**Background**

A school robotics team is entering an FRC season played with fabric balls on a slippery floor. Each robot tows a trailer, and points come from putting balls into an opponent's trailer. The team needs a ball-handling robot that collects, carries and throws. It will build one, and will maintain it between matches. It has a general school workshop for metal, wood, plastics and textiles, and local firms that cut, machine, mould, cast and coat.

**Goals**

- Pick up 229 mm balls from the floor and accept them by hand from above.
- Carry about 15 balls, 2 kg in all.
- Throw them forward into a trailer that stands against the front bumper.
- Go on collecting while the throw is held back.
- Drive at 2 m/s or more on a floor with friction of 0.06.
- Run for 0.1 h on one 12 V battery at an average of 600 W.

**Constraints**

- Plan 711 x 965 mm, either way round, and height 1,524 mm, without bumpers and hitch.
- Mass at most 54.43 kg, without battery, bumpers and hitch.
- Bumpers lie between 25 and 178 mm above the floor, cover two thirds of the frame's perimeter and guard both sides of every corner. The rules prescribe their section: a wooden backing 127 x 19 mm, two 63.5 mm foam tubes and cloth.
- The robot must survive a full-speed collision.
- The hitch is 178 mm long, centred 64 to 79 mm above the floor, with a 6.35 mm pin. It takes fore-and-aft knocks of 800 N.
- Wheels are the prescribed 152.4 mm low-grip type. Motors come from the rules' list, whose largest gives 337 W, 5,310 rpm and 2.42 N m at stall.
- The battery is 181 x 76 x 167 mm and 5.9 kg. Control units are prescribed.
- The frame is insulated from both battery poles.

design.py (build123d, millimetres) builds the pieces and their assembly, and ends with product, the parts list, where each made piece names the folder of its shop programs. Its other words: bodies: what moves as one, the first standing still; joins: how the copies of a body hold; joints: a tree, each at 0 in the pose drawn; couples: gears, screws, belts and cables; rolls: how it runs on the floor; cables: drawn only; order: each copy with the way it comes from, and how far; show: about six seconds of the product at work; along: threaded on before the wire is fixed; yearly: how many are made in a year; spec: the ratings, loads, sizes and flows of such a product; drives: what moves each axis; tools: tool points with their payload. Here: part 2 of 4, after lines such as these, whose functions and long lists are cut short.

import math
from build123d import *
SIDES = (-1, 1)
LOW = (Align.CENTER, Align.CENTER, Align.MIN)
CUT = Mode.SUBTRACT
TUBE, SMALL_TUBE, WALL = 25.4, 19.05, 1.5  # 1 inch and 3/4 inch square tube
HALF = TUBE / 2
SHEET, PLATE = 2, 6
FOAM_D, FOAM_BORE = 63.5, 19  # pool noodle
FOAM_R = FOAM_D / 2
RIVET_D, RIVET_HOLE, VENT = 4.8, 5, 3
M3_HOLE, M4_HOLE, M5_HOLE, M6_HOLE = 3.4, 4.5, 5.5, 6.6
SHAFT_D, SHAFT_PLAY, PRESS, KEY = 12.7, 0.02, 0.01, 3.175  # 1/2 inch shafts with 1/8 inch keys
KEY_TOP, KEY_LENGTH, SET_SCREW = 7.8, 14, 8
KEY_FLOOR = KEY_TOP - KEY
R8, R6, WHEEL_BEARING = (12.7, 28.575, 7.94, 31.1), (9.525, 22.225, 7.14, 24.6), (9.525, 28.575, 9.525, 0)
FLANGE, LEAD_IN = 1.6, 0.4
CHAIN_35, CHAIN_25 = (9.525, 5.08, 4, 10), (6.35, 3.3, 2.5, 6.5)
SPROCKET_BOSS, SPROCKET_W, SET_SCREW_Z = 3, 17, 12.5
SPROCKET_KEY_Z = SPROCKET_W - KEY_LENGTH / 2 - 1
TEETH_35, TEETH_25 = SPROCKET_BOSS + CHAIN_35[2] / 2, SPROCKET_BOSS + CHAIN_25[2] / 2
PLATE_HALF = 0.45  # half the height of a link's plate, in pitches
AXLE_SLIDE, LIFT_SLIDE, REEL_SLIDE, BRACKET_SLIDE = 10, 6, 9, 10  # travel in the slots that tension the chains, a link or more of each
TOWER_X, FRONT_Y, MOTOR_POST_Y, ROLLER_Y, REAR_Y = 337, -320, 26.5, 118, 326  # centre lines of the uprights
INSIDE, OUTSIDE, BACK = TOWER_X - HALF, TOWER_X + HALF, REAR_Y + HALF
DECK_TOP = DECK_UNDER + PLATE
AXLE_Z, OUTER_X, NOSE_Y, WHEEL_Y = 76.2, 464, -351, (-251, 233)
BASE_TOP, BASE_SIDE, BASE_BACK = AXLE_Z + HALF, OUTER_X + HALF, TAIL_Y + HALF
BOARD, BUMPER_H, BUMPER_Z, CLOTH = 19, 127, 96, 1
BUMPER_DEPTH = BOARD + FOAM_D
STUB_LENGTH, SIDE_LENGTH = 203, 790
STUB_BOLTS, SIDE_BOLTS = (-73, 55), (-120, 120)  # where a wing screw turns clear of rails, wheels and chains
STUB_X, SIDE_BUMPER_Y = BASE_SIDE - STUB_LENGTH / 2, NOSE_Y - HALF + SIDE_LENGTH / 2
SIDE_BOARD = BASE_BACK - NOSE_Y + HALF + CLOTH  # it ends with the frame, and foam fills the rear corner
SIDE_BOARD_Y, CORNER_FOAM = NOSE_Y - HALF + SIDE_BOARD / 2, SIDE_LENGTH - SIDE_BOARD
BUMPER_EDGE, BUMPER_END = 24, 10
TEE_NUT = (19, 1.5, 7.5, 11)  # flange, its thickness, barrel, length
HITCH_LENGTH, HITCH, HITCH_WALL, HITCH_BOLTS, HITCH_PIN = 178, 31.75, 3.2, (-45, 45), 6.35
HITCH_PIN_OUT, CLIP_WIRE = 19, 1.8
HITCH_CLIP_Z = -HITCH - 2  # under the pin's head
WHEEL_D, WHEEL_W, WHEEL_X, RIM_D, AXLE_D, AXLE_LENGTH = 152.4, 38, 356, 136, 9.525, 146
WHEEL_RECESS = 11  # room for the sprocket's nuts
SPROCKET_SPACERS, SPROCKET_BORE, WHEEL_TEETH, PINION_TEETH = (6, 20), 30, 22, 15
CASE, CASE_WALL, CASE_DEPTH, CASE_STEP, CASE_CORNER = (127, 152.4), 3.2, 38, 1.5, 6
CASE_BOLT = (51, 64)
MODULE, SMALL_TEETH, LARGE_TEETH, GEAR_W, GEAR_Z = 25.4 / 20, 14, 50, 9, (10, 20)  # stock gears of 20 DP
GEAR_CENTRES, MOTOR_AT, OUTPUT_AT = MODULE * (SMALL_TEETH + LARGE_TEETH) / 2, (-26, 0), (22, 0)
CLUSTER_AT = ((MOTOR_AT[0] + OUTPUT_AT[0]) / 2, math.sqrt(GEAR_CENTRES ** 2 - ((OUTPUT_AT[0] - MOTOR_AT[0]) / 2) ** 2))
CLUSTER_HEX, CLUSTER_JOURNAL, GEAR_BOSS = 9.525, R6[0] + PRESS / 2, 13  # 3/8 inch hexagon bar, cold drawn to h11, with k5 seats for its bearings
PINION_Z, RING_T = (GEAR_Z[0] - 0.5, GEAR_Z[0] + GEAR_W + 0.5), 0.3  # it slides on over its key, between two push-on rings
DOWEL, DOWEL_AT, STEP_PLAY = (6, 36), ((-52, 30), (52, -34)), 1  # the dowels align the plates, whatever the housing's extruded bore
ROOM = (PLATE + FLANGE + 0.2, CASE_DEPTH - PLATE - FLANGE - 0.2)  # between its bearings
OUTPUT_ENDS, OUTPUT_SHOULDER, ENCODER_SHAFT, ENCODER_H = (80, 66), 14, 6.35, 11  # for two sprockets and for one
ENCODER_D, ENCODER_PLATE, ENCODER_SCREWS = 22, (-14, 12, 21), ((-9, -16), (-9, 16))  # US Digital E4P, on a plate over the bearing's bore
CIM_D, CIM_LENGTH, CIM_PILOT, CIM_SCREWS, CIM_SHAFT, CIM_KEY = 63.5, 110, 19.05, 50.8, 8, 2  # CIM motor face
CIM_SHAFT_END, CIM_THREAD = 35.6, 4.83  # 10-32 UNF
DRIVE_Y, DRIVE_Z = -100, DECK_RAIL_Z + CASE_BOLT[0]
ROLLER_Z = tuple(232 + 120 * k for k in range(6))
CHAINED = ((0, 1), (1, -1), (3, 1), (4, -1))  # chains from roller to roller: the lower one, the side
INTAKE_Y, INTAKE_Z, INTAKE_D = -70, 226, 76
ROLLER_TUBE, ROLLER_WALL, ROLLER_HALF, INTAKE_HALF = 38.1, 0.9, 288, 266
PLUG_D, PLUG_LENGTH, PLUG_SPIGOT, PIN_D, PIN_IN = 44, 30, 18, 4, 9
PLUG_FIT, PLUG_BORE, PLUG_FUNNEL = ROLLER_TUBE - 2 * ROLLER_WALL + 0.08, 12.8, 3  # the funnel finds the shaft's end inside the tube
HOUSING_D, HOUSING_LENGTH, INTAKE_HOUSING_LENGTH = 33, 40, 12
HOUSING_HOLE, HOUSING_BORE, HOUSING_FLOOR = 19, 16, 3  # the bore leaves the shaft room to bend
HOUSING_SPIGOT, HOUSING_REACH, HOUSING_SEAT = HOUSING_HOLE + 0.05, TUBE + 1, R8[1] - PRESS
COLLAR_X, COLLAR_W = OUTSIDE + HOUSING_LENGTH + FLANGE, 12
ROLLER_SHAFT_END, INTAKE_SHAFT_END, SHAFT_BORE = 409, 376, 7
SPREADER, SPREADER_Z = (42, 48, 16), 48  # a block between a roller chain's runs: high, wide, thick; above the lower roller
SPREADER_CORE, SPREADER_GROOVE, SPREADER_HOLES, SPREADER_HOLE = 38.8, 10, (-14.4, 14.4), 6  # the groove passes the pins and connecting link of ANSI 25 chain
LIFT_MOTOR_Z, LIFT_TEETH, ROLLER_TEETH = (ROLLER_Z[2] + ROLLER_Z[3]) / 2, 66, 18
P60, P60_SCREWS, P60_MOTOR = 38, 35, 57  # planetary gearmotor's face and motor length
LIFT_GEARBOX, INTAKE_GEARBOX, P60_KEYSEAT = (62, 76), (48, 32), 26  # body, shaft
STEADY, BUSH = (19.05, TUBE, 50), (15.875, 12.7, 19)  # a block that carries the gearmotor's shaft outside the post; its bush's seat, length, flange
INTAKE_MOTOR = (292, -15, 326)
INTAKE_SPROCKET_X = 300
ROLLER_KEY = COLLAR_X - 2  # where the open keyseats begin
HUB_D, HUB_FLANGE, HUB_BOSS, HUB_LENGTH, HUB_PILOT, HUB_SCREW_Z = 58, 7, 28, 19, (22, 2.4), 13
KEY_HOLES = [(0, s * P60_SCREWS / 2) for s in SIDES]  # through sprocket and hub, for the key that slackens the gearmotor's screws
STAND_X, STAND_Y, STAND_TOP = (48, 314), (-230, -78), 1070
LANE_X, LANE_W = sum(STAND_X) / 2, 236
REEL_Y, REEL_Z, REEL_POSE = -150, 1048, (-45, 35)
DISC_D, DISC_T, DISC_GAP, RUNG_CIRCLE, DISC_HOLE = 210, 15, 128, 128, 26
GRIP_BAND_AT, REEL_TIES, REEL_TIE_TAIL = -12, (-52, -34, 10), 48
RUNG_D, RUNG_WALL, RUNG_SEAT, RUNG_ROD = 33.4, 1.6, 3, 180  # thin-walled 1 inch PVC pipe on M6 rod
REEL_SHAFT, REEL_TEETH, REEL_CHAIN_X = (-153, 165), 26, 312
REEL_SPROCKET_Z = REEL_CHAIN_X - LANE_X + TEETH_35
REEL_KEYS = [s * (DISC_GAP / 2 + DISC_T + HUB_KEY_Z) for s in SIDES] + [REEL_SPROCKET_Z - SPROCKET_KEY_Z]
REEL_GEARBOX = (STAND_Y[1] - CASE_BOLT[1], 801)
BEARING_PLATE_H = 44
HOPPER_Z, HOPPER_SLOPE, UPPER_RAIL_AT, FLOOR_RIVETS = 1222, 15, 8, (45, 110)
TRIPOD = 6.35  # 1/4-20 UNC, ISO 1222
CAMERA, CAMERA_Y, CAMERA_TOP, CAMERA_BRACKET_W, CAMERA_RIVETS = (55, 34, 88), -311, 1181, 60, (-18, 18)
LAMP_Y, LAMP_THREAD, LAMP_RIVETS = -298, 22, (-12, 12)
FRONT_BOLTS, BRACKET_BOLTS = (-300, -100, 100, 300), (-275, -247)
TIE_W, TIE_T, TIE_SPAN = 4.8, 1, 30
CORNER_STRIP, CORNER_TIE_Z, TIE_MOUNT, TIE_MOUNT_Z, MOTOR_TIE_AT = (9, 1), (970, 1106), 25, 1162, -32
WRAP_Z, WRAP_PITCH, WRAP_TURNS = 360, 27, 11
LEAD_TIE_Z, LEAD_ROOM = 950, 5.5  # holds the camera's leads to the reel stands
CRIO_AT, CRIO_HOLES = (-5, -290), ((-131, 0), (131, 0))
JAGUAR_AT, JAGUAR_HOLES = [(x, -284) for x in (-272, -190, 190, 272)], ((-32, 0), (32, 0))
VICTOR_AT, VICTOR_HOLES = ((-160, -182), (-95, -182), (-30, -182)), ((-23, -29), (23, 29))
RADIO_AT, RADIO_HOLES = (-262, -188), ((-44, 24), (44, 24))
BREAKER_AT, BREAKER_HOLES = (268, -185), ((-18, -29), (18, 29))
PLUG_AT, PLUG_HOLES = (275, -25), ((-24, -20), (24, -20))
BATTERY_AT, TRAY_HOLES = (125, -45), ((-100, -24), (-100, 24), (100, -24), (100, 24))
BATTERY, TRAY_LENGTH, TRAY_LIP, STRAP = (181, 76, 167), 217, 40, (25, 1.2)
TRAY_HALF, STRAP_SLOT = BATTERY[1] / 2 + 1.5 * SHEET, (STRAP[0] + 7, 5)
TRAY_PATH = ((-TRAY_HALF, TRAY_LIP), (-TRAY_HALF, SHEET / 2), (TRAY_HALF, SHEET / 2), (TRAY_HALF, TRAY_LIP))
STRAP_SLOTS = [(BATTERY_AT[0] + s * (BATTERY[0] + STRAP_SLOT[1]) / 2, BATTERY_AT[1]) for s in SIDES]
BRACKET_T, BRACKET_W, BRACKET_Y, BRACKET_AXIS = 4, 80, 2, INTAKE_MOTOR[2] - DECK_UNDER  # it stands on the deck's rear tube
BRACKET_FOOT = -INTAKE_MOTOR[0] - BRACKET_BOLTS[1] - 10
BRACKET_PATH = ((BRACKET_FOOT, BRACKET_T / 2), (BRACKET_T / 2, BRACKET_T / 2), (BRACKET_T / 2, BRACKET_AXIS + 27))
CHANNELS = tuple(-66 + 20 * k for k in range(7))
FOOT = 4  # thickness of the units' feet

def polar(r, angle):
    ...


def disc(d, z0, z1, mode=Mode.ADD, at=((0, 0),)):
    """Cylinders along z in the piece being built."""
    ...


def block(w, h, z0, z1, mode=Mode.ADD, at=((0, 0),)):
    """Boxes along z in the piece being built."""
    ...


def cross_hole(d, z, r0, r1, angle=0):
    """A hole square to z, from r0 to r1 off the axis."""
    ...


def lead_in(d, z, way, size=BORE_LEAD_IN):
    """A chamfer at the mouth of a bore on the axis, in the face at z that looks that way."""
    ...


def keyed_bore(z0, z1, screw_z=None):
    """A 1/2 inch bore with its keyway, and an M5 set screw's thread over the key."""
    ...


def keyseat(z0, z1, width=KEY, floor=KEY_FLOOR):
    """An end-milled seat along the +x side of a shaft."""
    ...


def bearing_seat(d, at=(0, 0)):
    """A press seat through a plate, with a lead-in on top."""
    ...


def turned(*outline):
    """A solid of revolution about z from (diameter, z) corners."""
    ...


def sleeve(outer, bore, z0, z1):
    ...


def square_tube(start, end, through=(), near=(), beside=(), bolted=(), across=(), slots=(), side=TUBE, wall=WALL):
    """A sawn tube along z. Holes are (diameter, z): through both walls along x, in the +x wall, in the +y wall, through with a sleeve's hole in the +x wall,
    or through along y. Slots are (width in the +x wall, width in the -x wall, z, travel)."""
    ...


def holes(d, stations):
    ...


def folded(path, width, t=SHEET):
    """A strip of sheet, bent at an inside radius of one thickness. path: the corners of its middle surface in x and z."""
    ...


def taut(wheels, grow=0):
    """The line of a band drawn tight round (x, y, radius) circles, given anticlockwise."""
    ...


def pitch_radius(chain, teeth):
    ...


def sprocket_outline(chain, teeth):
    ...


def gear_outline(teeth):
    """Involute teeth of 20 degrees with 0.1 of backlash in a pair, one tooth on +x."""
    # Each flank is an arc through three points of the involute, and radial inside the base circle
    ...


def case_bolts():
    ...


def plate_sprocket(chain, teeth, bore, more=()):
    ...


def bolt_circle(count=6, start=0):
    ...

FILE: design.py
# ---------------------------------------------------------------- Rollers

def shaft(start, end, seats, pin=None):
    """A ground shaft with keyseats, each from and to; a roller's is hollow, and has a hole for its pin."""
    with BuildPart() as rod:
        disc(SHAFT_D - SHAFT_PLAY, start, end)
        chamfer(rod.edges().filter_by(GeomType.CIRCLE), 0.5)
        for seat in seats:
            keyseat(*seat)
        if pin:
            disc(SHAFT_BORE, start, end, CUT)
            cross_hole(PIN_D, pin, -SHAFT_D, SHAFT_D)
    return rod.part


def closed_seats(*keys):
    return [(z - (KEY_LENGTH + KEY) / 2, z + (KEY_LENGTH + KEY) / 2) for z in keys]


ROLLER_SEATS = [(-ROLLER_SHAFT_END - KEY, -ROLLER_KEY), (ROLLER_KEY, ROLLER_SHAFT_END + KEY)]
INTAKE_SEATS, REEL_SEATS = closed_seats(INTAKE_SPROCKET_X + SPROCKET_KEY_Z), closed_seats(*REEL_KEYS)


def make_roller_shaft():
    return shaft(-ROLLER_SHAFT_END, ROLLER_SHAFT_END, ROLLER_SEATS, ROLLER_HALF + PLUG_LENGTH / 2)


def make_intake_shaft():
    return shaft(-INTAKE_SHAFT_END, INTAKE_SHAFT_END, INTAKE_SEATS, INTAKE_HALF + PLUG_LENGTH / 2)


def roller_tube(half):
    with BuildPart() as tube:
        add(sleeve(ROLLER_TUBE, ROLLER_TUBE - 2 * ROLLER_WALL, -half, half))
        for s in SIDES:
            cross_hole(PIN_D, s * (half - PIN_IN), 0, ROLLER_TUBE)
    return tube.part


def make_roller_tube():
    return roller_tube(ROLLER_HALF)


def make_intake_tube():
    return roller_tube(INTAKE_HALF)


def make_roller_plug():
    with BuildPart() as plug:
        add(turned((PLUG_BORE, -PLUG_SPIGOT), (PLUG_FIT - 2, -PLUG_SPIGOT), (PLUG_FIT, 1 - PLUG_SPIGOT), (PLUG_FIT, 0), (PLUG_D, 0),
                   (PLUG_D, PLUG_LENGTH - 1), (PLUG_D - 2, PLUG_LENGTH), (PLUG_BORE, PLUG_LENGTH)))
        for z, way in zip((-PLUG_SPIGOT, PLUG_LENGTH), SIDES):
            lead_in(PLUG_BORE, z, way, PLUG_FUNNEL)
        cross_hole(PIN_D, -PIN_IN, 0, PLUG_D)
        cross_hole(PIN_D, PLUG_LENGTH / 2, -PLUG_D, PLUG_D)
    return plug.part


def bearing_housing(length):
    spigot, seat = HOUSING_SPIGOT, HOUSING_SEAT
    return turned((HOUSING_BORE, -HOUSING_REACH), (spigot - 1.6, -HOUSING_REACH), (spigot, 0.8 - HOUSING_REACH), (spigot, 0), (HOUSING_D, 0), (HOUSING_D, length - 0.5),
                  (HOUSING_D - 1, length), (seat + 1, length), (seat, length - 0.5), (seat, HOUSING_FLOOR), (HOUSING_BORE, HOUSING_FLOOR))


def make_bearing_housing():
    return bearing_housing(HOUSING_LENGTH)


def make_intake_bearing_housing():
    # Short, since the intake's chain pulls inside the post
    return bearing_housing(INTAKE_HOUSING_LENGTH)


def make_chain_spreader():
    # The chain's two runs slide on its round core; its tether lets it float up or down to take up the slack
    high, wide, thick = SPREADER
    with BuildPart() as spreader:
        with BuildSketch():
            RectangleRounded(high, wide, 3)
        extrude(amount=thick / 2, both=True)
        block(high, wide, -SPREADER_GROOVE / 2, SPREADER_GROOVE / 2, CUT)
        disc(SPREADER_CORE, -SPREADER_GROOVE / 2, SPREADER_GROOVE / 2)
        disc(SPREADER_HOLE, -thick / 2, thick / 2, CUT, [(0, v) for v in SPREADER_HOLES])
    return spreader.part


def make_steady_block():
    with BuildPart() as steady:
        Box(*STEADY)
        with Locations(Plane.YZ.offset(STEADY[0] / 2)):
            CounterSinkHole(BUSH[0] / 2, BUSH[0] / 2 + LEAD_IN, counter_sink_angle=90)
        for s in SIDES:
            cross_hole(M5_HOLE, s * P60_SCREWS / 2, -STEADY[0], STEADY[0])
    return steady.part


def make_hub():
    pilot, high = HUB_PILOT[0] - 0.1, HUB_PILOT[1]
    with BuildPart() as hub:
        add(turned((0, -high), (pilot - 1, -high), (pilot, 0.5 - high), (pilot, 0), (HUB_D, 0), (HUB_D, HUB_FLANGE), (HUB_BOSS, HUB_FLANGE),
                   (HUB_BOSS, HUB_LENGTH - 0.5), (HUB_BOSS - 1, HUB_LENGTH), (0, HUB_LENGTH)))
        keyed_bore(-high, HUB_LENGTH, HUB_SCREW_Z)
        disc(5, 0, HUB_FLANGE, CUT, bolt_circle())
        disc(M5_HOLE, 0, HUB_FLANGE, CUT, KEY_HOLES)
    return hub.part


def make_lift_sprocket():
    return plate_sprocket(CHAIN_25, LIFT_TEETH, HUB_PILOT[0], KEY_HOLES)


def make_intake_motor_bracket():
    # x runs outward from the gearmotor's face, y forward
    edge, motor, tube, top = BRACKET_W / 2, BRACKET_Y - INTAKE_MOTOR[1], BRACKET_Y - MOTOR_POST_Y, BRACKET_PATH[-1][1]
    with BuildPart() as bracket:
        add(folded(BRACKET_PATH, BRACKET_W, BRACKET_T))
        with BuildSketch():
            with Locations(*[(-INTAKE_MOTOR[0] - x, tube) for x in BRACKET_BOLTS]):
                SlotCenterToCenter(BRACKET_SLIDE, M5_HOLE, rotation=90)
            Polygon((BRACKET_FOOT, edge), (BRACKET_FOOT, 0), (-5 * BRACKET_T, edge), align=None)
        extrude(amount=BRACKET_T, mode=CUT)
        with BuildSketch(Plane.YZ):
            Polygon((-edge, top), (-edge, 6 * BRACKET_T), (0, top), align=None)
            with Locations((motor, BRACKET_AXIS)):
                Circle(7.5)
                with GridLocations(0, P60_SCREWS, 1, 2):
                    Circle(M5_HOLE / 2)
        extrude(amount=BRACKET_T, mode=CUT)
    return bracket.part


# ---------------------------------------------------------------- Reels

def reel_spots():
    """Nine places on one circle: three rungs, and two lightening holes between each pair."""
    ring = [polar(RUNG_CIRCLE / 2, 40 * k) for k in range(9)]
    return ring[::3], [spot for k, spot in enumerate(ring) if k % 3]


def make_reel_disc():
    rungs, windows = reel_spots()
    with BuildPart() as reel:
        disc(DISC_D, 0, DISC_T)
        disc(HUB_PILOT[0], 0, DISC_T, CUT)
        disc(M5_HOLE, 0, DISC_T, CUT, bolt_circle(3, 60))
        disc(M6_HOLE, 0, DISC_T, CUT, rungs)
        disc(RUNG_D + 0.2, DISC_T - RUNG_SEAT, DISC_T, CUT, rungs)
        disc(DISC_HOLE, 0, DISC_T, CUT, windows)
    return reel.part


def make_rung():
    return sleeve(RUNG_D, RUNG_D - 2 * RUNG_WALL, -DISC_GAP / 2 - RUNG_SEAT, DISC_GAP / 2 + RUNG_SEAT)


def make_reel_shaft():
    return shaft(*REEL_SHAFT, REEL_SEATS)


def make_reel_spacer():
    # From the sprocket to the outer bearing's inner ring
    return sleeve(17, PLUG_BORE, REEL_SPROCKET_Z, STAND_X[1] + HALF - FLANGE - LANE_X)


def make_bearing_plate():
    with BuildPart() as plate:
        with BuildSketch():
            with Locations((sum(STAND_Y) / 2 - REEL_Y, 0)):
                RectangleRounded(STAND_Y[1] - STAND_Y[0] + TUBE, BEARING_PLATE_H, 4)
            with Locations(*[(y - REEL_Y, 0) for y in STAND_Y]):
                SlotCenterToCenter(REEL_SLIDE, M5_HOLE, rotation=90, mode=CUT)
        extrude(amount=PLATE)
        bearing_seat(R8[1])
    return plate.part


# ---------------------------------------------------------------- Battery tray, bumpers and hitch

def make_battery_tray():
    with BuildPart() as tray:
        add(folded(TRAY_PATH, TRAY_LENGTH))
        disc(M4_HOLE, 0, SHEET, CUT, [(v, u) for u, v in TRAY_HOLES])
        with BuildSketch():
            with Locations(*[(0, x - BATTERY_AT[0]) for x, _ in STRAP_SLOTS]):
                SlotOverall(*STRAP_SLOT)
        extrude(amount=SHEET, mode=CUT)
    return tray.part


def bumper_board(length, bolts):
    spots = [(AXLE_Z - BUMPER_Z, v) for v in bolts]
    with BuildPart() as board:
        with BuildSketch():
            RectangleRounded(BUMPER_H, length - 2 * CLOTH, BUMPER_END)
        extrude(amount=BOARD)
        disc(TEE_NUT[2], 0, BOARD, CUT, spots)
        disc(TEE_NUT[0] + 1, BOARD - TEE_NUT[1], BOARD, CUT, spots)
    return board.part


def bumper_pad(length, grow):
    """The upholstered shape: board and foam, grown by the cloth or not."""
    with BuildPart() as pad:
        block(BUMPER_H + 2 * grow, length + 2 * (grow - CLOTH), 0, BUMPER_DEPTH + grow)
        fillet(pad.edges().filter_by(Axis.Y).group_by(Axis.Z)[-1], BUMPER_EDGE + grow)
        ends = pad.faces().filter_by(Axis.Y)
        fillet([edge for edge in ends.edges() if edge.center().Z > 1], BUMPER_END + grow)
    return pad.part


def bumper_cover(length):
    with BuildPart() as cover:
        add(bumper_pad(length, CLOTH))
        add(bumper_pad(length, 0), mode=CUT)
    return cover.part


def make_side_bumper_board():
    return bumper_board(SIDE_BOARD, SIDE_BOLTS)


def make_end_bumper_board():
    return bumper_board(STUB_LENGTH, STUB_BOLTS)


def make_mirrored_end_bumper_board():
    return mirror(make_end_bumper_board(), Plane.XZ)


def make_side_bumper_cover():
    return bumper_cover(SIDE_LENGTH)


def make_end_bumper_cover():
    return bumper_cover(STUB_LENGTH)


def make_hitch_spacer():
    return square_tube(-HITCH_LENGTH / 2, HITCH_LENGTH / 2, through=holes(M6_HOLE, HITCH_BOLTS), side=HITCH, wall=HITCH_WALL)


def make_hitch_channel():
    with BuildPart() as channel:
        with BuildSketch():
            Rectangle(HITCH, HITCH, align=(Align.CENTER, Align.MIN))
            with Locations((0, HITCH_WALL)):
                Rectangle(HITCH - 2 * HITCH_WALL, HITCH, align=(Align.CENTER, Align.MIN), mode=CUT)
        extrude(amount=HITCH_LENGTH / 2, both=True)
        for z in HITCH_BOLTS:
            cross_hole(M6_HOLE, z, 0, HITCH_WALL, 90)
        with Locations(Plane((HITCH / 2, HITCH_PIN_OUT, 0), z_dir=(1, 0, 0))):
            Hole(M6_HOLE / 2)
    return channel.part


# ---------------------------------------------------------------- Bought: fasteners

SOCKET_HEAD = {4: (7, 4, 3), 5: (8.5, 5, 4), 6: (10, 6, 5), AXLE_D: (14.3, 9.5, 7.9)}  # across, high, key
BUTTON_HEAD = {3: (5.7, 1.65, 2), CIM_THREAD: (9.2, 2.6, 3.2), 5: (9.5, 2.75, 3), TRIPOD: (11.1, 3.4, 4)}
LOCK_NUT = {4: (7, 3.2, 5), 5: (8, 4.7, 6.2), 6: (10, 5.2, 7), AXLE_D: (14.3, 8.5, 11.5)}  # flats, hexagon's height, height
WASHER = {5: (5.3, 10, 1), 6: (6.4, 12, 1.6)}


def hexagon(flats, z0, z1, mode=Mode.ADD):
    with BuildSketch(Plane.XY.offset(z0)) as outline:
        RegularPolygon(flats / 2, 6, major_radius=False)
    extrude(outline.sketch, amount=z1 - z0, mode=mode)


def cap_screw(d, length):
    across, high, key = SOCKET_HEAD[d]
    with BuildPart() as screw:
        add(turned((0, -length), (d - 1.2, -length), (d, 0.6 - length), (d, 0), (across, 0), (across, high - 0.5), (across - 1, high), (0, high)))
        hexagon(key, 0.45 * high, high, CUT)
    return screw.part


def button_screw(d, length):
    across, high, key = BUTTON_HEAD[d]
    with BuildPart() as screw:
        add(turned((0, -length), (0.76 * d, -length), (d, 0.12 * d - length), (d, 0), (across, 0), (across, 0.15 * high), (0.9 * across, 0.4 * high), (0.45 * across, high), (0, high)))
        hexagon(key, 0.4 * high, high, CUT)
    return screw.part


def threaded_rod(length):
    return turned((0, -length), (4.8, -length), (6, 0.6 - length), (6, 0), (0, 0))


def lock_nut(d):
    flats, body, high = LOCK_NUT[d]
    with BuildPart() as nut:
        hexagon(flats, 0, body)
        disc(0.9 * flats, body, high)
        disc(d, 0, high, CUT)
    return nut.part


def washer(d):
    bore, outer, thick = WASHER[d]
    return sleeve(outer, bore, 0, thick)


def set_screw():
    with BuildPart() as screw:
        add(turned((0, -SET_SCREW), (3.8, -SET_SCREW), (5, 0.6 - SET_SCREW), (5, 0), (0, 0)))
        hexagon(2.5, -2.3, 0, CUT)
    return screw.part


def blind_rivet(grip):
    return turned((2.6, 1.5), (5.5, 1.4), (9.5, 0.4), (9.5, 0), (RIVET_D, 0), (RIVET_D, -grip), (7, -grip), (7, -grip - 1.5), (RIVET_D, -grip - 3.5), (2.6, -grip - 3.5))


def square_key(length, side=KEY, floor=KEY_FLOOR):
    with BuildPart() as key:
        block(side, side, -length / 2, length / 2, at=[(floor + side / 2, 0)])
    return key.part


def spring_pin(start, end):
    return sleeve(PIN_D + 0.04, 2.4, start, end)


def dowel():
    with BuildPart() as pin:
        disc(DOWEL[0], 0, DOWEL[1])
        chamfer(pin.edges().filter_by(GeomType.CIRCLE), 0.6)
    return pin.part


def push_on_ring():
    """Its four spring tongues bite the motor's shaft."""
    with BuildPart() as ring:
        add(sleeve(14, CIM_SHAFT - 0.06, 0, RING_T))
        for w, h in ((11, 2), (2, 11)):
            block(w, h, 0, RING_T, CUT)
    return ring.part


def wing_screw(length):
    with BuildPart() as screw:
        add(turned((0, -length), (4.8, -length), (6, 0.6 - length), (6, 0), (13, 0), (11, 8), (0, 8)))
        with BuildSketch(Plane.XZ) as wing:
            Polygon((4, 1), (16.5, 7), (16.5, 16), (8, 16), (3, 7), align=None)
            fillet(wing.vertices().sort_by(Axis.X)[2:], 3.5)
            mirror(about=Plane.YZ)
        extrude(amount=1.25, both=True)
    return screw.part


def tee_nut():
    # Its prongs aren't drawn
    flange, thick, barrel, length = TEE_NUT
    return turned((6, 0), (flange, 0), (flange, -thick), (barrel + 0.05, -thick), (barrel + 0.05, -length), (6, -length))


def hitch_pin():
    tip = HITCH_CLIP_Z - 7
    with BuildPart() as pin:
        add(turned((0, 9), (11, 9), (11, 0), (HITCH_PIN, 0), (HITCH_PIN, tip + 1), (HITCH_PIN - 2, tip), (0, tip)))
        with Locations(Plane((0, 0, 18), z_dir=(0, 1, 0))):
            Torus(13, 1)
        cross_hole(CLIP_WIRE + 0.2, HITCH_CLIP_Z, -HITCH_PIN, HITCH_PIN, 90)
    return pin.part


def r_clip():
    """One leg passes through the pin, the other springs round it; a finger draws it by the loop."""
    with BuildPart() as clip:
        with BuildLine() as wire:
            FilletPolyline((0, -10), (0, 30), (12, 30), (12, 19), (2, 5.8), (4.38, 0), (2, -5.8), (5, -11), radius=3)
        with BuildSketch(Plane.XZ.offset(10)):
            Circle(CLIP_WIRE / 2)
        sweep(path=wire.wire())
    return clip.part


def staple():
    with BuildPart() as wire:
        block(0.6, 10.6, 0, 0.6)
        block(0.6, 0.6, -10, 0, at=[(0, -5), (0, 5)])
    return wire.part


# ---------------------------------------------------------------- Bought: power transmission

def race(bearing):
    return bearing[0] + 0.32 * (bearing[1] - bearing[0])


def outer_ring(bearing):
    """The ring with its shields; z = 0 is the face that seats."""
    # Balls and cage aren't drawn
    _, outside, width, flange = bearing
    top = FLANGE if flange else 0
    bottom, shield, lip = top - width, race(bearing) + 0.1, outside - 4
    rim = [(outside, 0), (flange, 0), (flange, top)] if flange else [(outside, 0)]
    return turned((shield, bottom + 0.4), (lip, bottom + 0.4), (lip, bottom), (outside - 0.6, bottom), (outside, bottom + 0.3), *rim, (lip, top), (lip, top - 0.4), (shield, top - 0.4))


def inner_ring(bearing):
    top = FLANGE if bearing[3] else 0
    return sleeve(race(bearing), bearing[0], top - bearing[2], top)


def shaft_collar():
    with BuildPart() as collar:
        add(turned((SHAFT_D, 0), (17, 0), (17, 1), (27, 1), (28, 1.5), (28, COLLAR_W - 0.5), (27, COLLAR_W), (SHAFT_D, COLLAR_W)))
        cross_hole(5, COLLAR_W / 2, 0, 15)
    return collar.part


def hub_sprocket(chain, teeth):
    with BuildPart() as sprocket:
        disc(17, 0, SPROCKET_BOSS)
        extrude(Pos(0, 0, SPROCKET_BOSS) * sprocket_outline(chain, teeth), amount=chain[2])
        disc(HUB_BOSS, SPROCKET_BOSS, SPROCKET_W)
        keyed_bore(0, SPROCKET_W, SET_SCREW_Z)
    return sprocket.part


def roller_chain(chain, teeth, centres, spreader=None):
    """A closed chain from a sprocket on the origin to one on +x, its runs parted by a spreader if there is one."""
    # One taut piece, with rollers on the free runs only
    pitch, roller, thick, width = chain
    sprockets = [(x, 0, pitch_radius(chain, n)) for x, n in zip((0, centres), teeth)]
    bulge = [(spreader, 0, SPREADER_CORE / 2 + PLATE_HALF * pitch)] if spreader else []
    wheels = [sprockets[0], *bulge, sprockets[1], *bulge]
    line = taut(wheels)
    links = round(line.length / pitch)
    pins = [line @ (k / links) for k in range(links)]
    with BuildSketch() as plates:
        add(Face(taut(wheels, 0.32 * pitch)))
        add(Face(taut(wheels, -0.32 * pitch)), mode=CUT)
        with Locations(*pins):
            Circle(PLATE_HALF * pitch)
    gap = thick / 2 + 0.3
    with BuildPart() as loop:
        for z in (gap, -width / 2):
            extrude(Pos(0, 0, z) * plates.sketch, amount=width / 2 - gap, dir=(0, 0, 1))
        disc(roller, -gap, gap, at=[p for p in pins if all((p - Vector(x, 0)).length > r + 0.7 * pitch for x, _, r in sprockets)])
    return loop.part


def flanged_bush():
    seat, length, flange = BUSH
    bore, outside = SHAFT_D + 0.03, seat + 0.03
    return turned((bore, FLANGE - length), (outside - 0.8, FLANGE - length), (outside, FLANGE - length + 0.4), (outside, 0), (flange, 0), (flange, FLANGE), (bore, FLANGE))


def large_gear(z):
    extrude(Pos(0, 0, z) * gear_outline(LARGE_TEETH), amount=GEAR_W, dir=(0, 0, 1))
    disc(13, z, z + GEAR_W, CUT, [polar(19.5, 30 + 60 * k) for k in range(6)])


def motor_pinion():
    z0, z1 = PINION_Z
    with BuildPart() as pinion:
        extrude(Pos(0, 0, z0) * gear_outline(SMALL_TEETH), amount=z1 - z0, dir=(0, 0, 1))
        disc(CIM_SHAFT + SHAFT_PLAY, z0, z1, CUT)
        block(5, CIM_KEY, z0, z1, CUT, [(2.5, 0)])
    return pinion.part


def cluster_gear():
    with BuildPart() as gear:
        large_gear(GEAR_Z[0])
        disc(GEAR_BOSS, ROOM[0], GEAR_Z[0])
        hexagon(CLUSTER_HEX + 0.04, *ROOM, CUT)
    return gear.part


def cluster_pinion():
    z = GEAR_Z[0] + GEAR_W
    with BuildPart() as pinion:
        extrude(Pos(0, 0, z) * gear_outline(SMALL_TEETH), amount=GEAR_W + 1.5, dir=(0, 0, 1))
        disc(GEAR_BOSS, z, ROOM[1])
        hexagon(CLUSTER_HEX + 0.04, *ROOM, CUT)
    return pinion.part


def output_gear():
    with BuildPart() as gear:
        large_gear(GEAR_Z[1])
        disc(17, GEAR_Z[1], ROOM[1])
        keyed_bore(GEAR_Z[1], ROOM[1])
    return gear.part


def wheel_hub():
    with BuildPart() as hub:
        add(sleeve(RIM_D, RIM_D - 8, 0, WHEEL_W))
        disc(35, 0, WHEEL_RECESS)
        disc(58, WHEEL_RECESS, WHEEL_W)
        with BuildSketch(Plane.XY.offset(WHEEL_RECESS)):
            with PolarLocations(46, 6):
                Rectangle(39, 7)
        extrude(amount=WHEEL_W - WHEEL_RECESS - 5)
        disc(24, 0, WHEEL_W, CUT)
        for z in (0, WHEEL_W - WHEEL_BEARING[2]):
            disc(WHEEL_BEARING[1] - 0.05, z, z + WHEEL_BEARING[2], CUT)
        disc(5.3, 0, WHEEL_W, CUT, bolt_circle())
    return hub.part


def wheel_tread():
    with BuildPart() as tread:
        add(sleeve(WHEEL_D, RIM_D, 0, WHEEL_W))
        fillet(tread.edges().filter_by(GeomType.CIRCLE).group_by(SortBy.RADIUS)[-1], 3)
    return tread.part


# ---------------------------------------------------------------- Bought: motors

CIM_CAP, CIM_LEAD = 12, (-CIM_D / 2 - 2, 2.5, 6 - CIM_LENGTH)
ENCODER_LEAD, MOTOR_TAB = (0, 14, -ENCODER_H / 2), 13


def cim_stator():
    with BuildPart() as stator:
        disc(CIM_D, CIM_CAP - CIM_LENGTH, 0)
        disc(CIM_PILOT, 0, 2.5)
        disc(41, CIM_CAP - CIM_LENGTH, -12, CUT)
        disc(CIM_SHAFT + 0.06, -12, 2.5, CUT)
        disc(CIM_THREAD, -10, 0, CUT, [(0, s * CIM_SCREWS / 2) for s in SIDES])
    return stator.part


def cim_end_cap():
    with BuildPart() as cap:
        add(turned((0, -CIM_LENGTH), (22, -CIM_LENGTH), (26, 3 - CIM_LENGTH), (CIM_D - 4, 3 - CIM_LENGTH), (CIM_D, 5 - CIM_LENGTH), (CIM_D, CIM_CAP - CIM_LENGTH), (0, CIM_CAP - CIM_LENGTH)))
        disc(CIM_SHAFT + 0.06, 3 - CIM_LENGTH, 0, CUT)
        disc(8, 0.5 - CIM_LENGTH, 3 - CIM_LENGTH, at=[(0, s * 24) for s in SIDES])
        block(6, 12, CIM_LEAD[2] - 2.5, CIM_LEAD[2] + 3, at=[(CIM_LEAD[0] + 3, 0)])
    return cap.part


def cim_rotor():
    with BuildPart() as rotor:
        disc(CIM_SHAFT, 3.2 - CIM_LENGTH, CIM_SHAFT_END)
        disc(40, -76, -12.2)
        disc(22, CIM_CAP + 0.2 - CIM_LENGTH, -76)
        keyseat(GEAR_Z[0] - 1.6, GEAR_Z[0] + GEAR_W + 1.6, CIM_KEY, CIM_SHAFT / 2 - 1.1)
    return rotor.part


def gearmotor_case(size):
    with BuildPart() as case:
        with BuildSketch():
            RectangleRounded(P60 + 7, P60, 4)
        extrude(amount=-size[0])
        disc(SHAFT_D + 0.06, -20, 0, CUT)
        disc(24.2, -20, -11.8, CUT)
        disc(5, -13, 0, CUT, [(s * P60_SCREWS / 2, 0) for s in SIDES])
    return case.part


def gearmotor_can():
    with BuildPart() as can:
        disc(P60 - 2, -P60_MOTOR, 0)
        disc(13, -P60_MOTOR - 4, -P60_MOTOR)
        block(5, 1, -P60_MOTOR - 7, -P60_MOTOR, at=[(0, s * MOTOR_TAB) for s in SIDES])
        block(2 * P60, 9, -P60_MOTOR + 6, -P60_MOTOR + 11, CUT)
        disc(P60 - 6, -P60_MOTOR, 0)
    return can.part


def gearmotor_output(size):
    with BuildPart() as output:
        disc(SHAFT_D - SHAFT_PLAY, -12, size[1])
        disc(24, -19.8, -12)
        keyseat(size[1] - P60_KEYSEAT, size[1] + KEY)
    return output.part


def encoder_body():
    with BuildPart() as body:
        disc(ENCODER_D, -ENCODER_H, 0)
        block(8, 4, ENCODER_LEAD[2] - 2.5, ENCODER_LEAD[2] + 2.5, at=[(0, ENCODER_LEAD[1] - 2)])
        disc(18.4, 1.5 - ENCODER_H, -2, CUT)
        disc(11, -2, 0, CUT)
    return body.part


def encoder_wheel():
    """The code disc on its push-on hub of four spring fingers."""
    with BuildPart() as wheel:
        add(sleeve(8, ENCODER_SHAFT - 0.08, 2 - ENCODER_H, -2.3))
        add(sleeve(18, ENCODER_SHAFT + 0.05, -3.2, -2.3))
        for w, h in ((10, 0.8), (0.8, 10)):
            block(w, h, 2 - ENCODER_H, -3.2, CUT)
    return wheel.part


# ---------------------------------------------------------------- Bought: foam, ties and wrap

GRIP_BORE = 37  # stretched onto the rollers


def foam_tube(length):
    return sleeve(FOAM_D, FOAM_BORE, -length / 2, length / 2)


def bumper_foam(length):
    """The cover draws the ends round."""
    with BuildPart() as foam:
        add(foam_tube(length - 2 * CLOTH))
        fillet(foam.edges().filter_by(GeomType.CIRCLE).group_by(SortBy.RADIUS)[-1], BUMPER_END + 1)
    return foam.part


def corner_foam():
    with BuildPart() as foam:
        with BuildSketch():
            RectangleRounded(BUMPER_H, CORNER_FOAM, BUMPER_END)
        extrude(amount=BOARD)
    return foam.part


def roller_sleeve():
    with BuildPart() as foam:
        add(sleeve(FOAM_D, GRIP_BORE, -ROLLER_HALF, ROLLER_HALF))
        for s in SIDES:
            cross_hole(PIN_D + 0.5, s * (ROLLER_HALF - PIN_IN), 0, FOAM_D)
    return foam.part

def intake_sleeve():
    with BuildPart() as brush:
        with BuildSketch():
            Circle(ROLLER_TUBE / 2 + 2)
            with PolarLocations(INTAKE_D / 4, 8):
                Rectangle(INTAKE_D / 2, 2)
            Circle(GRIP_BORE / 2, mode=CUT)
        extrude(amount=INTAKE_HALF - 2 * PIN_IN, both=True)
    return brush.part


def round_the_rungs(thick, wide):
    rungs = [(*tuple(polar(RUNG_CIRCLE / 2, 120 * k))[:2], RUNG_D / 2) for k in range(3)]
    with BuildPart() as band:
        with BuildSketch():
            add(Face(taut(rungs, thick)))
            add(Face(taut(rungs)), mode=CUT)
        extrude(amount=wide / 2, both=True)
    return band.part


def grip_band():
    return round_the_rungs(2, 12)


def reel_tie():
    """Its tail is left long, and flicks the balls."""
    rung = (RUNG_CIRCLE + RUNG_D) / 2
    with BuildPart() as tie:
        add(round_the_rungs(TIE_T, TIE_W))
        block(5, 6, -3.5, 3.5, at=[(rung + 2.5, 0)])
        block(REEL_TIE_TAIL, TIE_T, -TIE_W / 2, TIE_W / 2, at=[(rung + 5 + REEL_TIE_TAIL / 2, 0)])
    return tie.part


def motor_tie():
    with BuildPart() as tie:
        add(sleeve(CIM_D + 2 * TIE_T, CIM_D, -TIE_W / 2, TIE_W / 2))
        block(5, 6, -3.5, 3.5, at=[(CIM_D / 2 + 2.5, 0)])
    return tie.part


def square_tie(long, wide):
    """A closed tie round a tube whose corner is on the origin, and round what lies along +x and +y of it."""
    with BuildPart() as tie:
        block(long + 2 * TIE_T, wide + 2 * TIE_T, -TIE_W / 2, TIE_W / 2, at=[(long / 2, wide / 2)])
        block(long, wide, -TIE_W / 2, TIE_W / 2, CUT, [(long / 2, wide / 2)])
        block(6, 5, -3.5, 3.5, at=[(HALF, -2.5)])
    return tie.part


def tie_mount():
    with BuildPart() as mount:
        with BuildSketch():
            RectangleRounded(TIE_MOUNT, TIE_MOUNT, 2)
        extrude(amount=1.5)
        block(10, 10, 1.5, 4.5)
        block(TIE_W + 0.4, 10, 1.5, 3, CUT)
    return mount.part


def cable_tie(far):
    """A closed tie round a foam tube on the origin, through the wall on its +x side, and round what lies there up to far."""
    width, near = TIE_SPAN, FOAM_R - 0.5
    hull = [(0, 0, FOAM_R), (near, -width / 2, 0), (near, width / 2, 0)]
    with BuildPart() as tie:
        with BuildSketch():
            for grow, mode in ((TIE_T, Mode.ADD), (0, CUT)):
                add(Face(taut(hull, grow)), mode=mode)
                with Locations((near, 0)):
                    Rectangle(far - near + grow, width + 2 * grow, align=(Align.MIN, Align.CENTER), mode=mode)
        extrude(amount=TIE_W / 2, both=True)
        block(6, 5, -3.5, 3.5, at=[(0, FOAM_R + 3)])
    return tie.part


def tube_tie():
    hull = [(0, 0, FOAM_R), (FOAM_R + TUBE, -HALF, 0), (FOAM_R + TUBE, HALF, 0)]
    with BuildPart() as tie:
        with BuildSketch():
            add(Face(taut(hull, TIE_T)))
            add(Face(taut(hull)), mode=CUT)
        extrude(amount=TIE_W / 2, both=True)
        block(5, 6, -3.5, 3.5, at=[(FOAM_R + TUBE + 3, 0)])
    return tie.part


def lead_tie():
    """A closed tie round a tube on the origin and the leads that lie on its +x side."""
    hull = [(HALF + LEAD_ROOM / 2, 0, LEAD_ROOM / 2), (HALF, HALF, 0), (-HALF, HALF, 0), (-HALF, -HALF, 0), (HALF, -HALF, 0)]
    with BuildPart() as tie:
        with BuildSketch():
            add(Face(taut(hull, TIE_T)))
            add(Face(taut(hull)), mode=CUT)
        extrude(amount=TIE_W / 2, both=True)
        block(5, 6, -3.5, 3.5, at=[(-HALF - 3, 0)])
    return tie.part


def spiral_wrap():
    r = HALF * math.sqrt(2) + 0.44
    with BuildPart() as wrap:
        with BuildSketch(Plane.XZ):
            with Locations((r, 0)):
                Rectangle(1, 11)
        sweep(path=Helix(WRAP_PITCH, WRAP_PITCH * WRAP_TURNS, r, mode=Mode.PRIVATE), is_frenet=True)
    return wrap.part


def battery_strap():
    with BuildPart() as strap:
        with BuildSketch(Plane.XZ):
            for grow, mode in ((STRAP[1], Mode.ADD), (0, CUT)):
                with Locations((0, (BATTERY[2] - PLATE - SHEET) / 2)):
                    Rectangle(BATTERY[0] + 2 * grow, BATTERY[2] + PLATE + SHEET + 2 * grow, mode=mode)
        extrude(amount=STRAP[0] / 2, both=True)
        block(36, STRAP[0] + 6, BATTERY[2] + STRAP[1], BATTERY[2] + 11)
    return strap.part


# ---------------------------------------------------------------- Bought: electrics; terminals are (x, y, z) on the unit

JAGUAR_IN, JAGUAR_OUT, JAGUAR_PWM = (4.5, 46, 20), (4.5, -46, 20), (28, 42, 14)
VICTOR_IN, VICTOR_OUT, VICTOR_PWM = (4.5, 28, 16), (4.5, -28, 16), (-22, 24, 14)
BOARD_Z, POWER_BOARD, SIDECAR_BOARD = (12, 14.4), (164, 106), (124, 76)
POWER_OUT, POWER_STUD, BREAKER_SEAT, BLADES, COPPER = (4.5, 40, 32), (75, 14, 30), (-8, 24), (-7, 7), 0.8
FUSED, SMALL_SEAT, SMALL_BLADES = CHANNELS[4:6], (18.5, BREAKER_SEAT[1]), (-5, 5)  # the rear row's two outputs with breakers of their own
BREAKER_STUD, BATTERY_POST, PLUG_LEAD = (16, -24, 32), (72, -25, BATTERY[2] + 10), (8, 14, 48)
CRIO_POWER, CRIO_NET, CRIO_RIBBON, CRIO_ANALOG = (-105, 28, 88), ((-85, -20, 88), (-85, 10, 88)), (55, 0, 88), (-38, 0, 88)
SIDECAR_RIBBON, SIDECAR_PWM, SIDECAR_POWER = (-45, -28, 28), (-54, 30, 26), (48, -28, 28)
RADIO_PORTS, CAMERA_PORTS = ((-25, 0, 100), (20, 0, 100)), ((14, 0, -CAMERA[2]), (-8, 0, -CAMERA[2]))
LAMP_BODY, ANALOG_POWER = 44, (0, 26, 15)


def foot(w, h, spots, corner=4):
    with BuildSketch() as outline:
        RectangleRounded(w, h, corner)
    extrude(outline.sketch, amount=FOOT)
    disc(M4_HOLE, 0, FOOT, CUT, spots)


def fan(d, top):
    with BuildSketch(Plane.XY.offset(top)) as grille:
        Circle(d / 2)
        Circle(d / 5, mode=CUT)
        with PolarLocations(0, 3):
            Rectangle(d + 2, 2, mode=CUT)
    extrude(grille.sketch, amount=-6, mode=CUT)


def jaguar():
    with BuildPart() as unit:
        foot(76, 108, JAGUAR_HOLES, 10)
        with BuildSketch(Plane.XY.offset(FOOT)):
            RectangleRounded(52, 72, 8)
        extrude(amount=40, taper=3)
        fan(40, FOOT + 40)
        block(34, 14, FOOT, JAGUAR_IN[2] - 3, at=[(0, JAGUAR_IN[1]), (0, JAGUAR_OUT[1])])
        disc(7, FOOT, JAGUAR_IN[2], at=[(s * x, y) for x, y, _ in (JAGUAR_IN, JAGUAR_OUT) for s in SIDES])
        block(9, 6, FOOT, JAGUAR_PWM[2], at=[JAGUAR_PWM[:2]])
    return unit.part


def status_lamp():
    return turned((0, 0), (8, 0), (8, 2), (5, 4), (0, 5))


def victor():
    with BuildPart() as unit:
        foot(56, 69, VICTOR_HOLES)
        block(50, 40, FOOT, 28)
        block(40, 40, 28, 48)
        fan(37, 48)
        disc(7, FOOT, VICTOR_IN[2], at=[(s * x, y) for x, y, _ in (VICTOR_IN, VICTOR_OUT) for s in SIDES])
        block(9, 5, FOOT, VICTOR_PWM[2], at=[VICTOR_PWM[:2]])
    return unit.part


def crio():
    with BuildPart() as unit:
        foot(274, 88, CRIO_HOLES)
        block(248, 88, FOOT, 58)
        block(68, 88, 58, 88, at=[(-90, 0)])
        block(21, 86, 58, 88, at=[(CRIO_ANALOG[0] + 23 * k, 0) for k in (0, 1, 4)])
        block(18, 76, 50, 58, CUT, [(CRIO_ANALOG[0] + 23 * k, 0) for k in (2, 3, 5, 6)])
        block(12, 40, 80, 88, CUT, [CRIO_ANALOG[:2]])
    return unit.part


def analog_breakout():
    with BuildPart() as board:
        block(12.04, 40.04, -8, 4)
        block(20, 70, 4, 5.6)
        block(10, 12, 5.6, ANALOG_POWER[2], at=[ANALOG_POWER[:2]])
        block(8, 22, 5.6, 13, at=[(0, -16)])
    return board.part


def board_case(size, spots, board, under=0):
    """An open tray with screw ears; the board's edge lies in a groove."""
    with BuildPart() as case:
        foot(*size, spots)
        block(board[0] + 4, board[1] + 4, FOOT, BOARD_Z[1] + 2)
        block(board[0] - 3, board[1] - 3, FOOT, BOARD_Z[1] + 2, CUT)
        block(*board, BOARD_Z[0] - under, BOARD_Z[1], CUT)
    return case.part


def sidecar():
    with BuildPart() as unit:
        block(*SIDECAR_BOARD, *BOARD_Z)
        block(32, 12, BOARD_Z[1], SIDECAR_RIBBON[2], at=[SIDECAR_RIBBON[:2]])
        block(16, 12, BOARD_Z[1], SIDECAR_POWER[2], at=[SIDECAR_POWER[:2]])
        block(4, 8, BOARD_Z[1], SIDECAR_PWM[2], at=[(SIDECAR_PWM[0] + 8 * k, SIDECAR_PWM[1]) for k in range(14)])
    return unit.part


def power_board():
    """Laminate, terminal housings and breaker sockets, with room for the copper."""
    with BuildPart() as unit:
        block(*POWER_BOARD, *BOARD_Z)
        block(17, 20, BOARD_Z[1], POWER_OUT[2] - 2, at=[(x, s * POWER_OUT[1]) for x in CHANNELS for s in SIDES])
        block(8, 26, BOARD_Z[1], BREAKER_SEAT[1], at=[(x, BREAKER_SEAT[0]) for x in CHANNELS])
        block(8, 20, BOARD_Z[1], SMALL_SEAT[1], at=[(x, SMALL_SEAT[0]) for x in FUSED])
        for copper in (plus_bus(), minus_bus(), *[Pos(x, 0) * channel_link() for x in CHANNELS], *[Pos(x, 0) * small_channel_link() for x in FUSED]):
            add(copper, mode=CUT)
        sockets = [(x, BREAKER_SEAT[0] + v) for x in CHANNELS for v in BLADES] + [(x, SMALL_SEAT[0] + v) for x in FUSED for v in SMALL_BLADES]
        block(2, 6, BOARD_Z[1] + COPPER, BREAKER_SEAT[1], CUT, sockets)
    return unit.part


def plus_bus():
    """On top: from the plus stud to one blade of each breaker, and to the small supplies in the rear row."""
    z, y, tongue = BOARD_Z[1], BREAKER_SEAT[0] + BLADES[1], SMALL_SEAT[0] + SMALL_BLADES[0] + 3.5
    supplies = [(x + POWER_OUT[0], POWER_OUT[1]) for x in CHANNELS if x not in FUSED]
    with BuildPart() as bus:
        block(2 * POWER_STUD[0], 9, z, z + COPPER, at=[(3, y + 1)])
        block(10, POWER_STUD[1], z, z + COPPER, at=[(POWER_STUD[0], -POWER_STUD[1] / 2)])
        block(6, tongue, z, z + COPPER, at=[(x, tongue / 2) for x in FUSED])
        block(4, POWER_OUT[1], z, z + COPPER, at=[(x, v / 2) for x, v in supplies])
        block(4, 4, z, POWER_OUT[2], at=supplies)
        disc(10, z, POWER_STUD[2], at=[(POWER_STUD[0], -POWER_STUD[1])])
    return bus.part


def copper_link(y, row):
    """From a breaker's other blade, at y, to its plus terminal in that row."""
    z, end = BOARD_Z[1], row * (POWER_OUT[1] + 2)
    with BuildPart() as link:
        block(8, abs(end - y), z, z + COPPER, at=[(POWER_OUT[0] - 2, (y + end) / 2)])
        block(4, 4, z, POWER_OUT[2], at=[(POWER_OUT[0], row * POWER_OUT[1])])
    return link.part


def channel_link():
    return copper_link(BREAKER_SEAT[0] + BLADES[0] + 4, -1)


def small_channel_link():
    return copper_link(SMALL_SEAT[0] + SMALL_BLADES[1] - 3.5, 1)


def minus_bus():
    """Underneath: from every minus terminal back to the minus stud."""
    with BuildPart() as bus:
        block(POWER_BOARD[0], 2 * POWER_OUT[1] + 4, BOARD_Z[0] - COPPER, BOARD_Z[0])
        block(4, 4, BOARD_Z[0], POWER_OUT[2], at=[(x - POWER_OUT[0], s * POWER_OUT[1]) for x in CHANNELS for s in SIDES])
        disc(10, BOARD_Z[0], POWER_STUD[2], at=[POWER_STUD[:2]])
    return bus.part


def branch_breaker(length, blades):
    with BuildPart() as breaker:
        block(9, length, 0, 22)
        block(2.04, 6.04, BOARD_Z[1] + COPPER - BREAKER_SEAT[1], 0, at=[(0, v) for v in blades])
    return breaker.part


def radio():
    with BuildPart() as unit:
        foot(100, 60, RADIO_HOLES)
        with BuildSketch(Plane.XY.offset(FOOT)):
            RectangleRounded(100, 32, 8)
        extrude(amount=RADIO_PORTS[0][2] - FOOT)
    return unit.part


def main_breaker():
    with BuildPart() as unit:
        foot(50, 74, BREAKER_HOLES, 8)
        disc(44, FOOT, 36)
        disc(12, FOOT, BREAKER_STUD[2], at=[(s * BREAKER_STUD[0], s * BREAKER_STUD[1]) for s in SIDES])
        block(6, 24, 36, 39, at=[(12, 0)])
    return unit.part


def breaker_button():
    return turned((0, 36), (12, 36), (12, 42), (10, 43), (0, 43))


def battery_plug():
    with BuildPart() as plug:
        foot(60, 52, PLUG_HOLES)
        block(36, 40, FOOT, 24)
        block(36, 16, 24, PLUG_LEAD[2], at=[(0, s * PLUG_LEAD[1]) for s in SIDES])
    return plug.part


def battery():
    with BuildPart() as cell:
        block(BATTERY[0], BATTERY[1], 0, BATTERY[2])
        fillet(cell.edges().filter_by(Axis.Z), 4)
        block(12, 12, BATTERY[2], BATTERY_POST[2], at=[(s * BATTERY_POST[0], BATTERY_POST[1]) for s in SIDES])
    return cell.part


def terminal_boot():
    """Stretched over a battery post and its lug; z = 0 is the post's top."""
    with BuildPart() as boot:
        block(16, 16, BATTERY[2] - BATTERY_POST[2], 3)
        fillet(boot.edges().group_by(Axis.Z)[-1], 1.5)
        block(11.6, 11.6, BATTERY[2] - BATTERY_POST[2], 0, CUT)
        disc(8, 0, 3, CUT)
    return boot.part


def signal_lamp():
    return turned((0, -LAMP_BODY), (21, -LAMP_BODY), (21, -14), (LAMP_THREAD, -14), (LAMP_THREAD, 0), (30, 0), (30, 26), (40, 30), (40, 46), (34, 54), (20, 58), (0, 59))


def lamp_nut():
    return sleeve(30, LAMP_THREAD, 0, 6)


def camera():
    with BuildPart() as unit:
        block(CAMERA[0], CAMERA[1], -CAMERA[2], 0)
        fillet(unit.edges().filter_by(Axis.Y).group_by(Axis.Z)[0], 9)
        with Locations(Plane((0, -CAMERA[1] / 2, -28), z_dir=(0, -1, 0))):
            Cylinder(14, 5, align=LOW)
            Cylinder(5, 5, align=LOW, mode=CUT)
        disc(TRIPOD, -12, 0, CUT)
    return unit.part


# ---------------------------------------------------------------- Where the copies lie; left comes before right

X, Y, Z = Vector(1, 0, 0), Vector(0, 1, 0), Vector(0, 0, 1)
FLIP = Rot(180, 0, 0)


def up(z):
    return Pos(0, 0, z)


def frame(origin, z_dir, x_dir=Z):
    return Plane(origin, x_dir=x_dir, z_dir=z_dir).location


def outward(s, x, y, z, turn=0):
    return frame((s * x, y, z), s * X) * Rot(0, 0, turn)


def inward(s, x, y, z):
    return frame((s * x, y, z), -s * X)


def standing(y, x=TOWER_X):
    return [Pos(s * x, y) * Rot(0, 0, 90 - 90 * s) for s in SIDES]


def lengthwise(x, z):
    return [frame((s * x, 0, z), Y, s * X) for s in SIDES]


def crosswise(y, z, facing=Z):
    return frame((0, y, z), X, facing)


def on_sides(layer):
    """Sheets against the tower's sides; layer 1 lies over layer 0."""
    return [frame((s * (OUTSIDE + (layer + 0.5) * SHEET) - SHEET / 2, 0, 0), X, Y) for s in SIDES]


def on_deck(*spots):
    return [Pos(x, y, DECK_TOP) for x, y in spots]


def between(x, a, b):
    """For a chain or belt in the plane at x, from (y, z) a toward b."""
    return frame((x, *a), X, (0, b[0] - a[0], b[1] - a[1]))


def each(places, *offsets):
    return [place * offset for place in places for offset in offsets]


def spots(points, z):
    return [Pos(*tuple(p)[:2], z) for p in points]


def bearing_angle(a, b):
    return math.degrees(math.atan2(b[1] - a[1], b[0] - a[0]))


def meshing(phase, direction):
    """The turn of a large gear that meshes with a small one, turned by phase, whose centre sees it in that direction."""
    return (direction + 180 + 180 / LARGE_TEETH - (phase - direction) * SMALL_TEETH / LARGE_TEETH) % (360 / LARGE_TEETH)


def screw_on(r, z):
    return frame((r + SET_SCREW, 0, z), X)


MOTOR_PHASE = bearing_angle(MOTOR_AT, CLUSTER_AT)
CLUSTER_PHASE = meshing(MOTOR_PHASE, MOTOR_PHASE)
OUTPUT_PHASE = meshing(CLUSTER_PHASE, bearing_angle(CLUSTER_AT, OUTPUT_AT))
STAND_OUT, STAND_IN = STAND_X[1] + HALF, STAND_X[0] - HALF
DRIVE_OUTPUT, REEL_OUTPUT = (DRIVE_Y, DRIVE_Z - OUTPUT_AT[0]), (REEL_GEARBOX[0], REEL_GEARBOX[1] + OUTPUT_AT[0])
DRIVE_CHAIN_X = [WHEEL_X + WHEEL_W + length + CHAIN_35[2] / 2 for length in SPROCKET_SPACERS]

DRIVE_BOXES = [outward(s, OUTSIDE, DRIVE_Y, DRIVE_Z, 180) for s in SIDES]
REEL_BOXES = [inward(s, STAND_OUT + CASE_DEPTH, *REEL_GEARBOX) for s in SIDES]
GEARBOXES = DRIVE_BOXES + REEL_BOXES
MOTORS = each(GEARBOXES, Pos(*MOTOR_AT))
ROTORS = each(MOTORS, Rot(0, 0, MOTOR_PHASE))
CLUSTERS = each(GEARBOXES, Pos(*CLUSTER_AT) * Rot(0, 0, CLUSTER_PHASE))
OUTPUTS = each(DRIVE_BOXES, Pos(*OUTPUT_AT) * Rot(0, 0, OUTPUT_PHASE + 180)) + each(REEL_BOXES, Pos(*OUTPUT_AT) * Rot(0, 0, OUTPUT_PHASE))
DRIVE_SPROCKETS = each(OUTPUTS[:2], up(DRIVE_CHAIN_X[0] - OUTSIDE + TEETH_35) * FLIP, up(DRIVE_CHAIN_X[1] - OUTSIDE - TEETH_35))
GEARBOX_SPROCKETS = each(OUTPUTS[2:], up(STAND_OUT + CASE_DEPTH - REEL_CHAIN_X - TEETH_35))
SMALL_BEARINGS = each(GEARBOXES, Pos(*CLUSTER_AT, PLATE), Pos(*OUTPUT_AT, PLATE), Pos(*CLUSTER_AT, CASE_DEPTH - PLATE) * FLIP)
OUTPUT_BEARINGS = each(GEARBOXES, Pos(*OUTPUT_AT, CASE_DEPTH - PLATE) * FLIP)
ENCODERS = [box * Pos(*OUTPUT_AT, -SHEET) * Rot(0, 0, 90 + 90 * s) for box, s in zip(GEARBOXES, 2 * SIDES)]  # leads toward the front
RAIL_BOLTS, FREE_BOLTS = case_bolts()[2:], case_bolts()[:2]
POST_BOLTS, OPEN_BOLTS = [[[(u, t * s * CASE_BOLT[1]) for u in (-CASE_BOLT[0], CASE_BOLT[0])] for s in SIDES] for t in (1, -1)]

WHEELS = [outward(s, WHEEL_X, y, AXLE_Z) for s in SIDES for y in WHEEL_Y]
WHEEL_BEARINGS = each(WHEELS, FLIP, up(WHEEL_W))
ROLLERS = [outward(1, 0, ROLLER_Y, z) for z in ROLLER_Z]
INTAKE = outward(-1, 0, INTAKE_Y, INTAKE_Z)
ROLLER_ENDS, INTAKE_ENDS = each(ROLLERS, FLIP, Pos()), [INTAKE * FLIP, INTAKE]
PLUGS = each(ROLLER_ENDS, up(ROLLER_HALF)) + each(INTAKE_ENDS, up(INTAKE_HALF))
ROLLER_BEARINGS = each(ROLLER_ENDS, up(OUTSIDE + HOUSING_LENGTH)) + each(INTAKE_ENDS, up(OUTSIDE + INTAKE_HOUSING_LENGTH))
SPROCKETED, COLLARED = range(1, 11), (0, 12, 13, 11)  # the rollers' ends, counted from the bottom left, with the intake's last
COLLARS = [ROLLER_BEARINGS[end] * up(FLANGE) * Rot(0, 0, 90) for end in COLLARED]
ROLLER_CHAIN_X = COLLAR_X + TEETH_25
ROLLER_CHAINS = [frame((s * ROLLER_CHAIN_X, ROLLER_Y, ROLLER_Z[k]), X) for k, s in CHAINED]
LIFT_MOTORS = [outward(s, INSIDE, MOTOR_POST_Y, LIFT_MOTOR_Z) for s in SIDES]
BUSHES = each(LIFT_MOTORS, up(TUBE + STEADY[0]))
INTAKE_GEARMOTOR = outward(-1, *INTAKE_MOTOR)
SMALL_SPROCKETS = [ROLLER_ENDS[k] * up(COLLAR_X) for k in SPROCKETED] + [INTAKE * up(INTAKE_SPROCKET_X), outward(-1, INTAKE_SPROCKET_X, *INTAKE_MOTOR[1:])]
LIFT_HUBS = [inward(s, COLLAR_X + SPROCKET_BOSS, MOTOR_POST_Y, LIFT_MOTOR_Z) for s in SIDES]

REELS = [outward(s, LANE_X, REEL_Y, REEL_Z, pose) for s, pose in zip(SIDES, REEL_POSE)]
DISCS = each(REELS, up(-DISC_GAP / 2 - DISC_T), FLIP * up(-DISC_GAP / 2 - DISC_T))
RUNGS = each(REELS, *spots([polar(RUNG_CIRCLE / 2, 120 * k) for k in range(3)], 0))
REEL_SPROCKETS = each(REELS, up(REEL_SPROCKET_Z) * FLIP)
REEL_BEARINGS = each(REELS, up(STAND_IN - LANE_X), FLIP * up(LANE_X - STAND_OUT))  # their flanges face the reel
REEL_COLLARS = [ring * seat * Rot(0, 0, 90) for ring, seat in zip(REEL_BEARINGS, 2 * (up(FLANGE), up(FLANGE - R8[2]) * FLIP))]
HUBS = LIFT_HUBS + each(DISCS, FLIP)
SPROCKETS = DRIVE_SPROCKETS + GEARBOX_SPROCKETS + REEL_SPROCKETS + SMALL_SPROCKETS
RAMP_AXES = [Pos(s * LANE_X, REEL_Y, REEL_Z) for s in SIDES]
HOPPER = Pos(0, FRONT_Y, HOPPER_Z) * Rot(-HOPPER_SLOPE, 0, 0)

SIDE_BUMPERS = [outward(s, BASE_SIDE, SIDE_BUMPER_Y, BUMPER_Z) for s in SIDES]
END_BUMPERS = [frame((s * STUB_X, y, BUMPER_Z), way) for y, way in ((NOSE_Y - HALF, -Y), (BASE_BACK, Y)) for s in SIDES]
SIDE_BOARDS = [outward(s, BASE_SIDE, SIDE_BOARD_Y, BUMPER_Z) for s in SIDES]
END_HANDS = (1, -1, -1, 1)
BUMPER_BOLTS = (each(SIDE_BOARDS, *[Pos(AXLE_Z - BUMPER_Z, v) for v in SIDE_BOLTS])
                + [bumper * Pos(AXLE_Z - BUMPER_Z, hand * v) for bumper, hand in zip(END_BUMPERS, END_HANDS) for v in STUB_BOLTS])
BUMPER_FOAM = [Pos(s * FOAM_R, 0, BOARD + FOAM_R) * Rot(90, 0, 0) for s in SIDES]
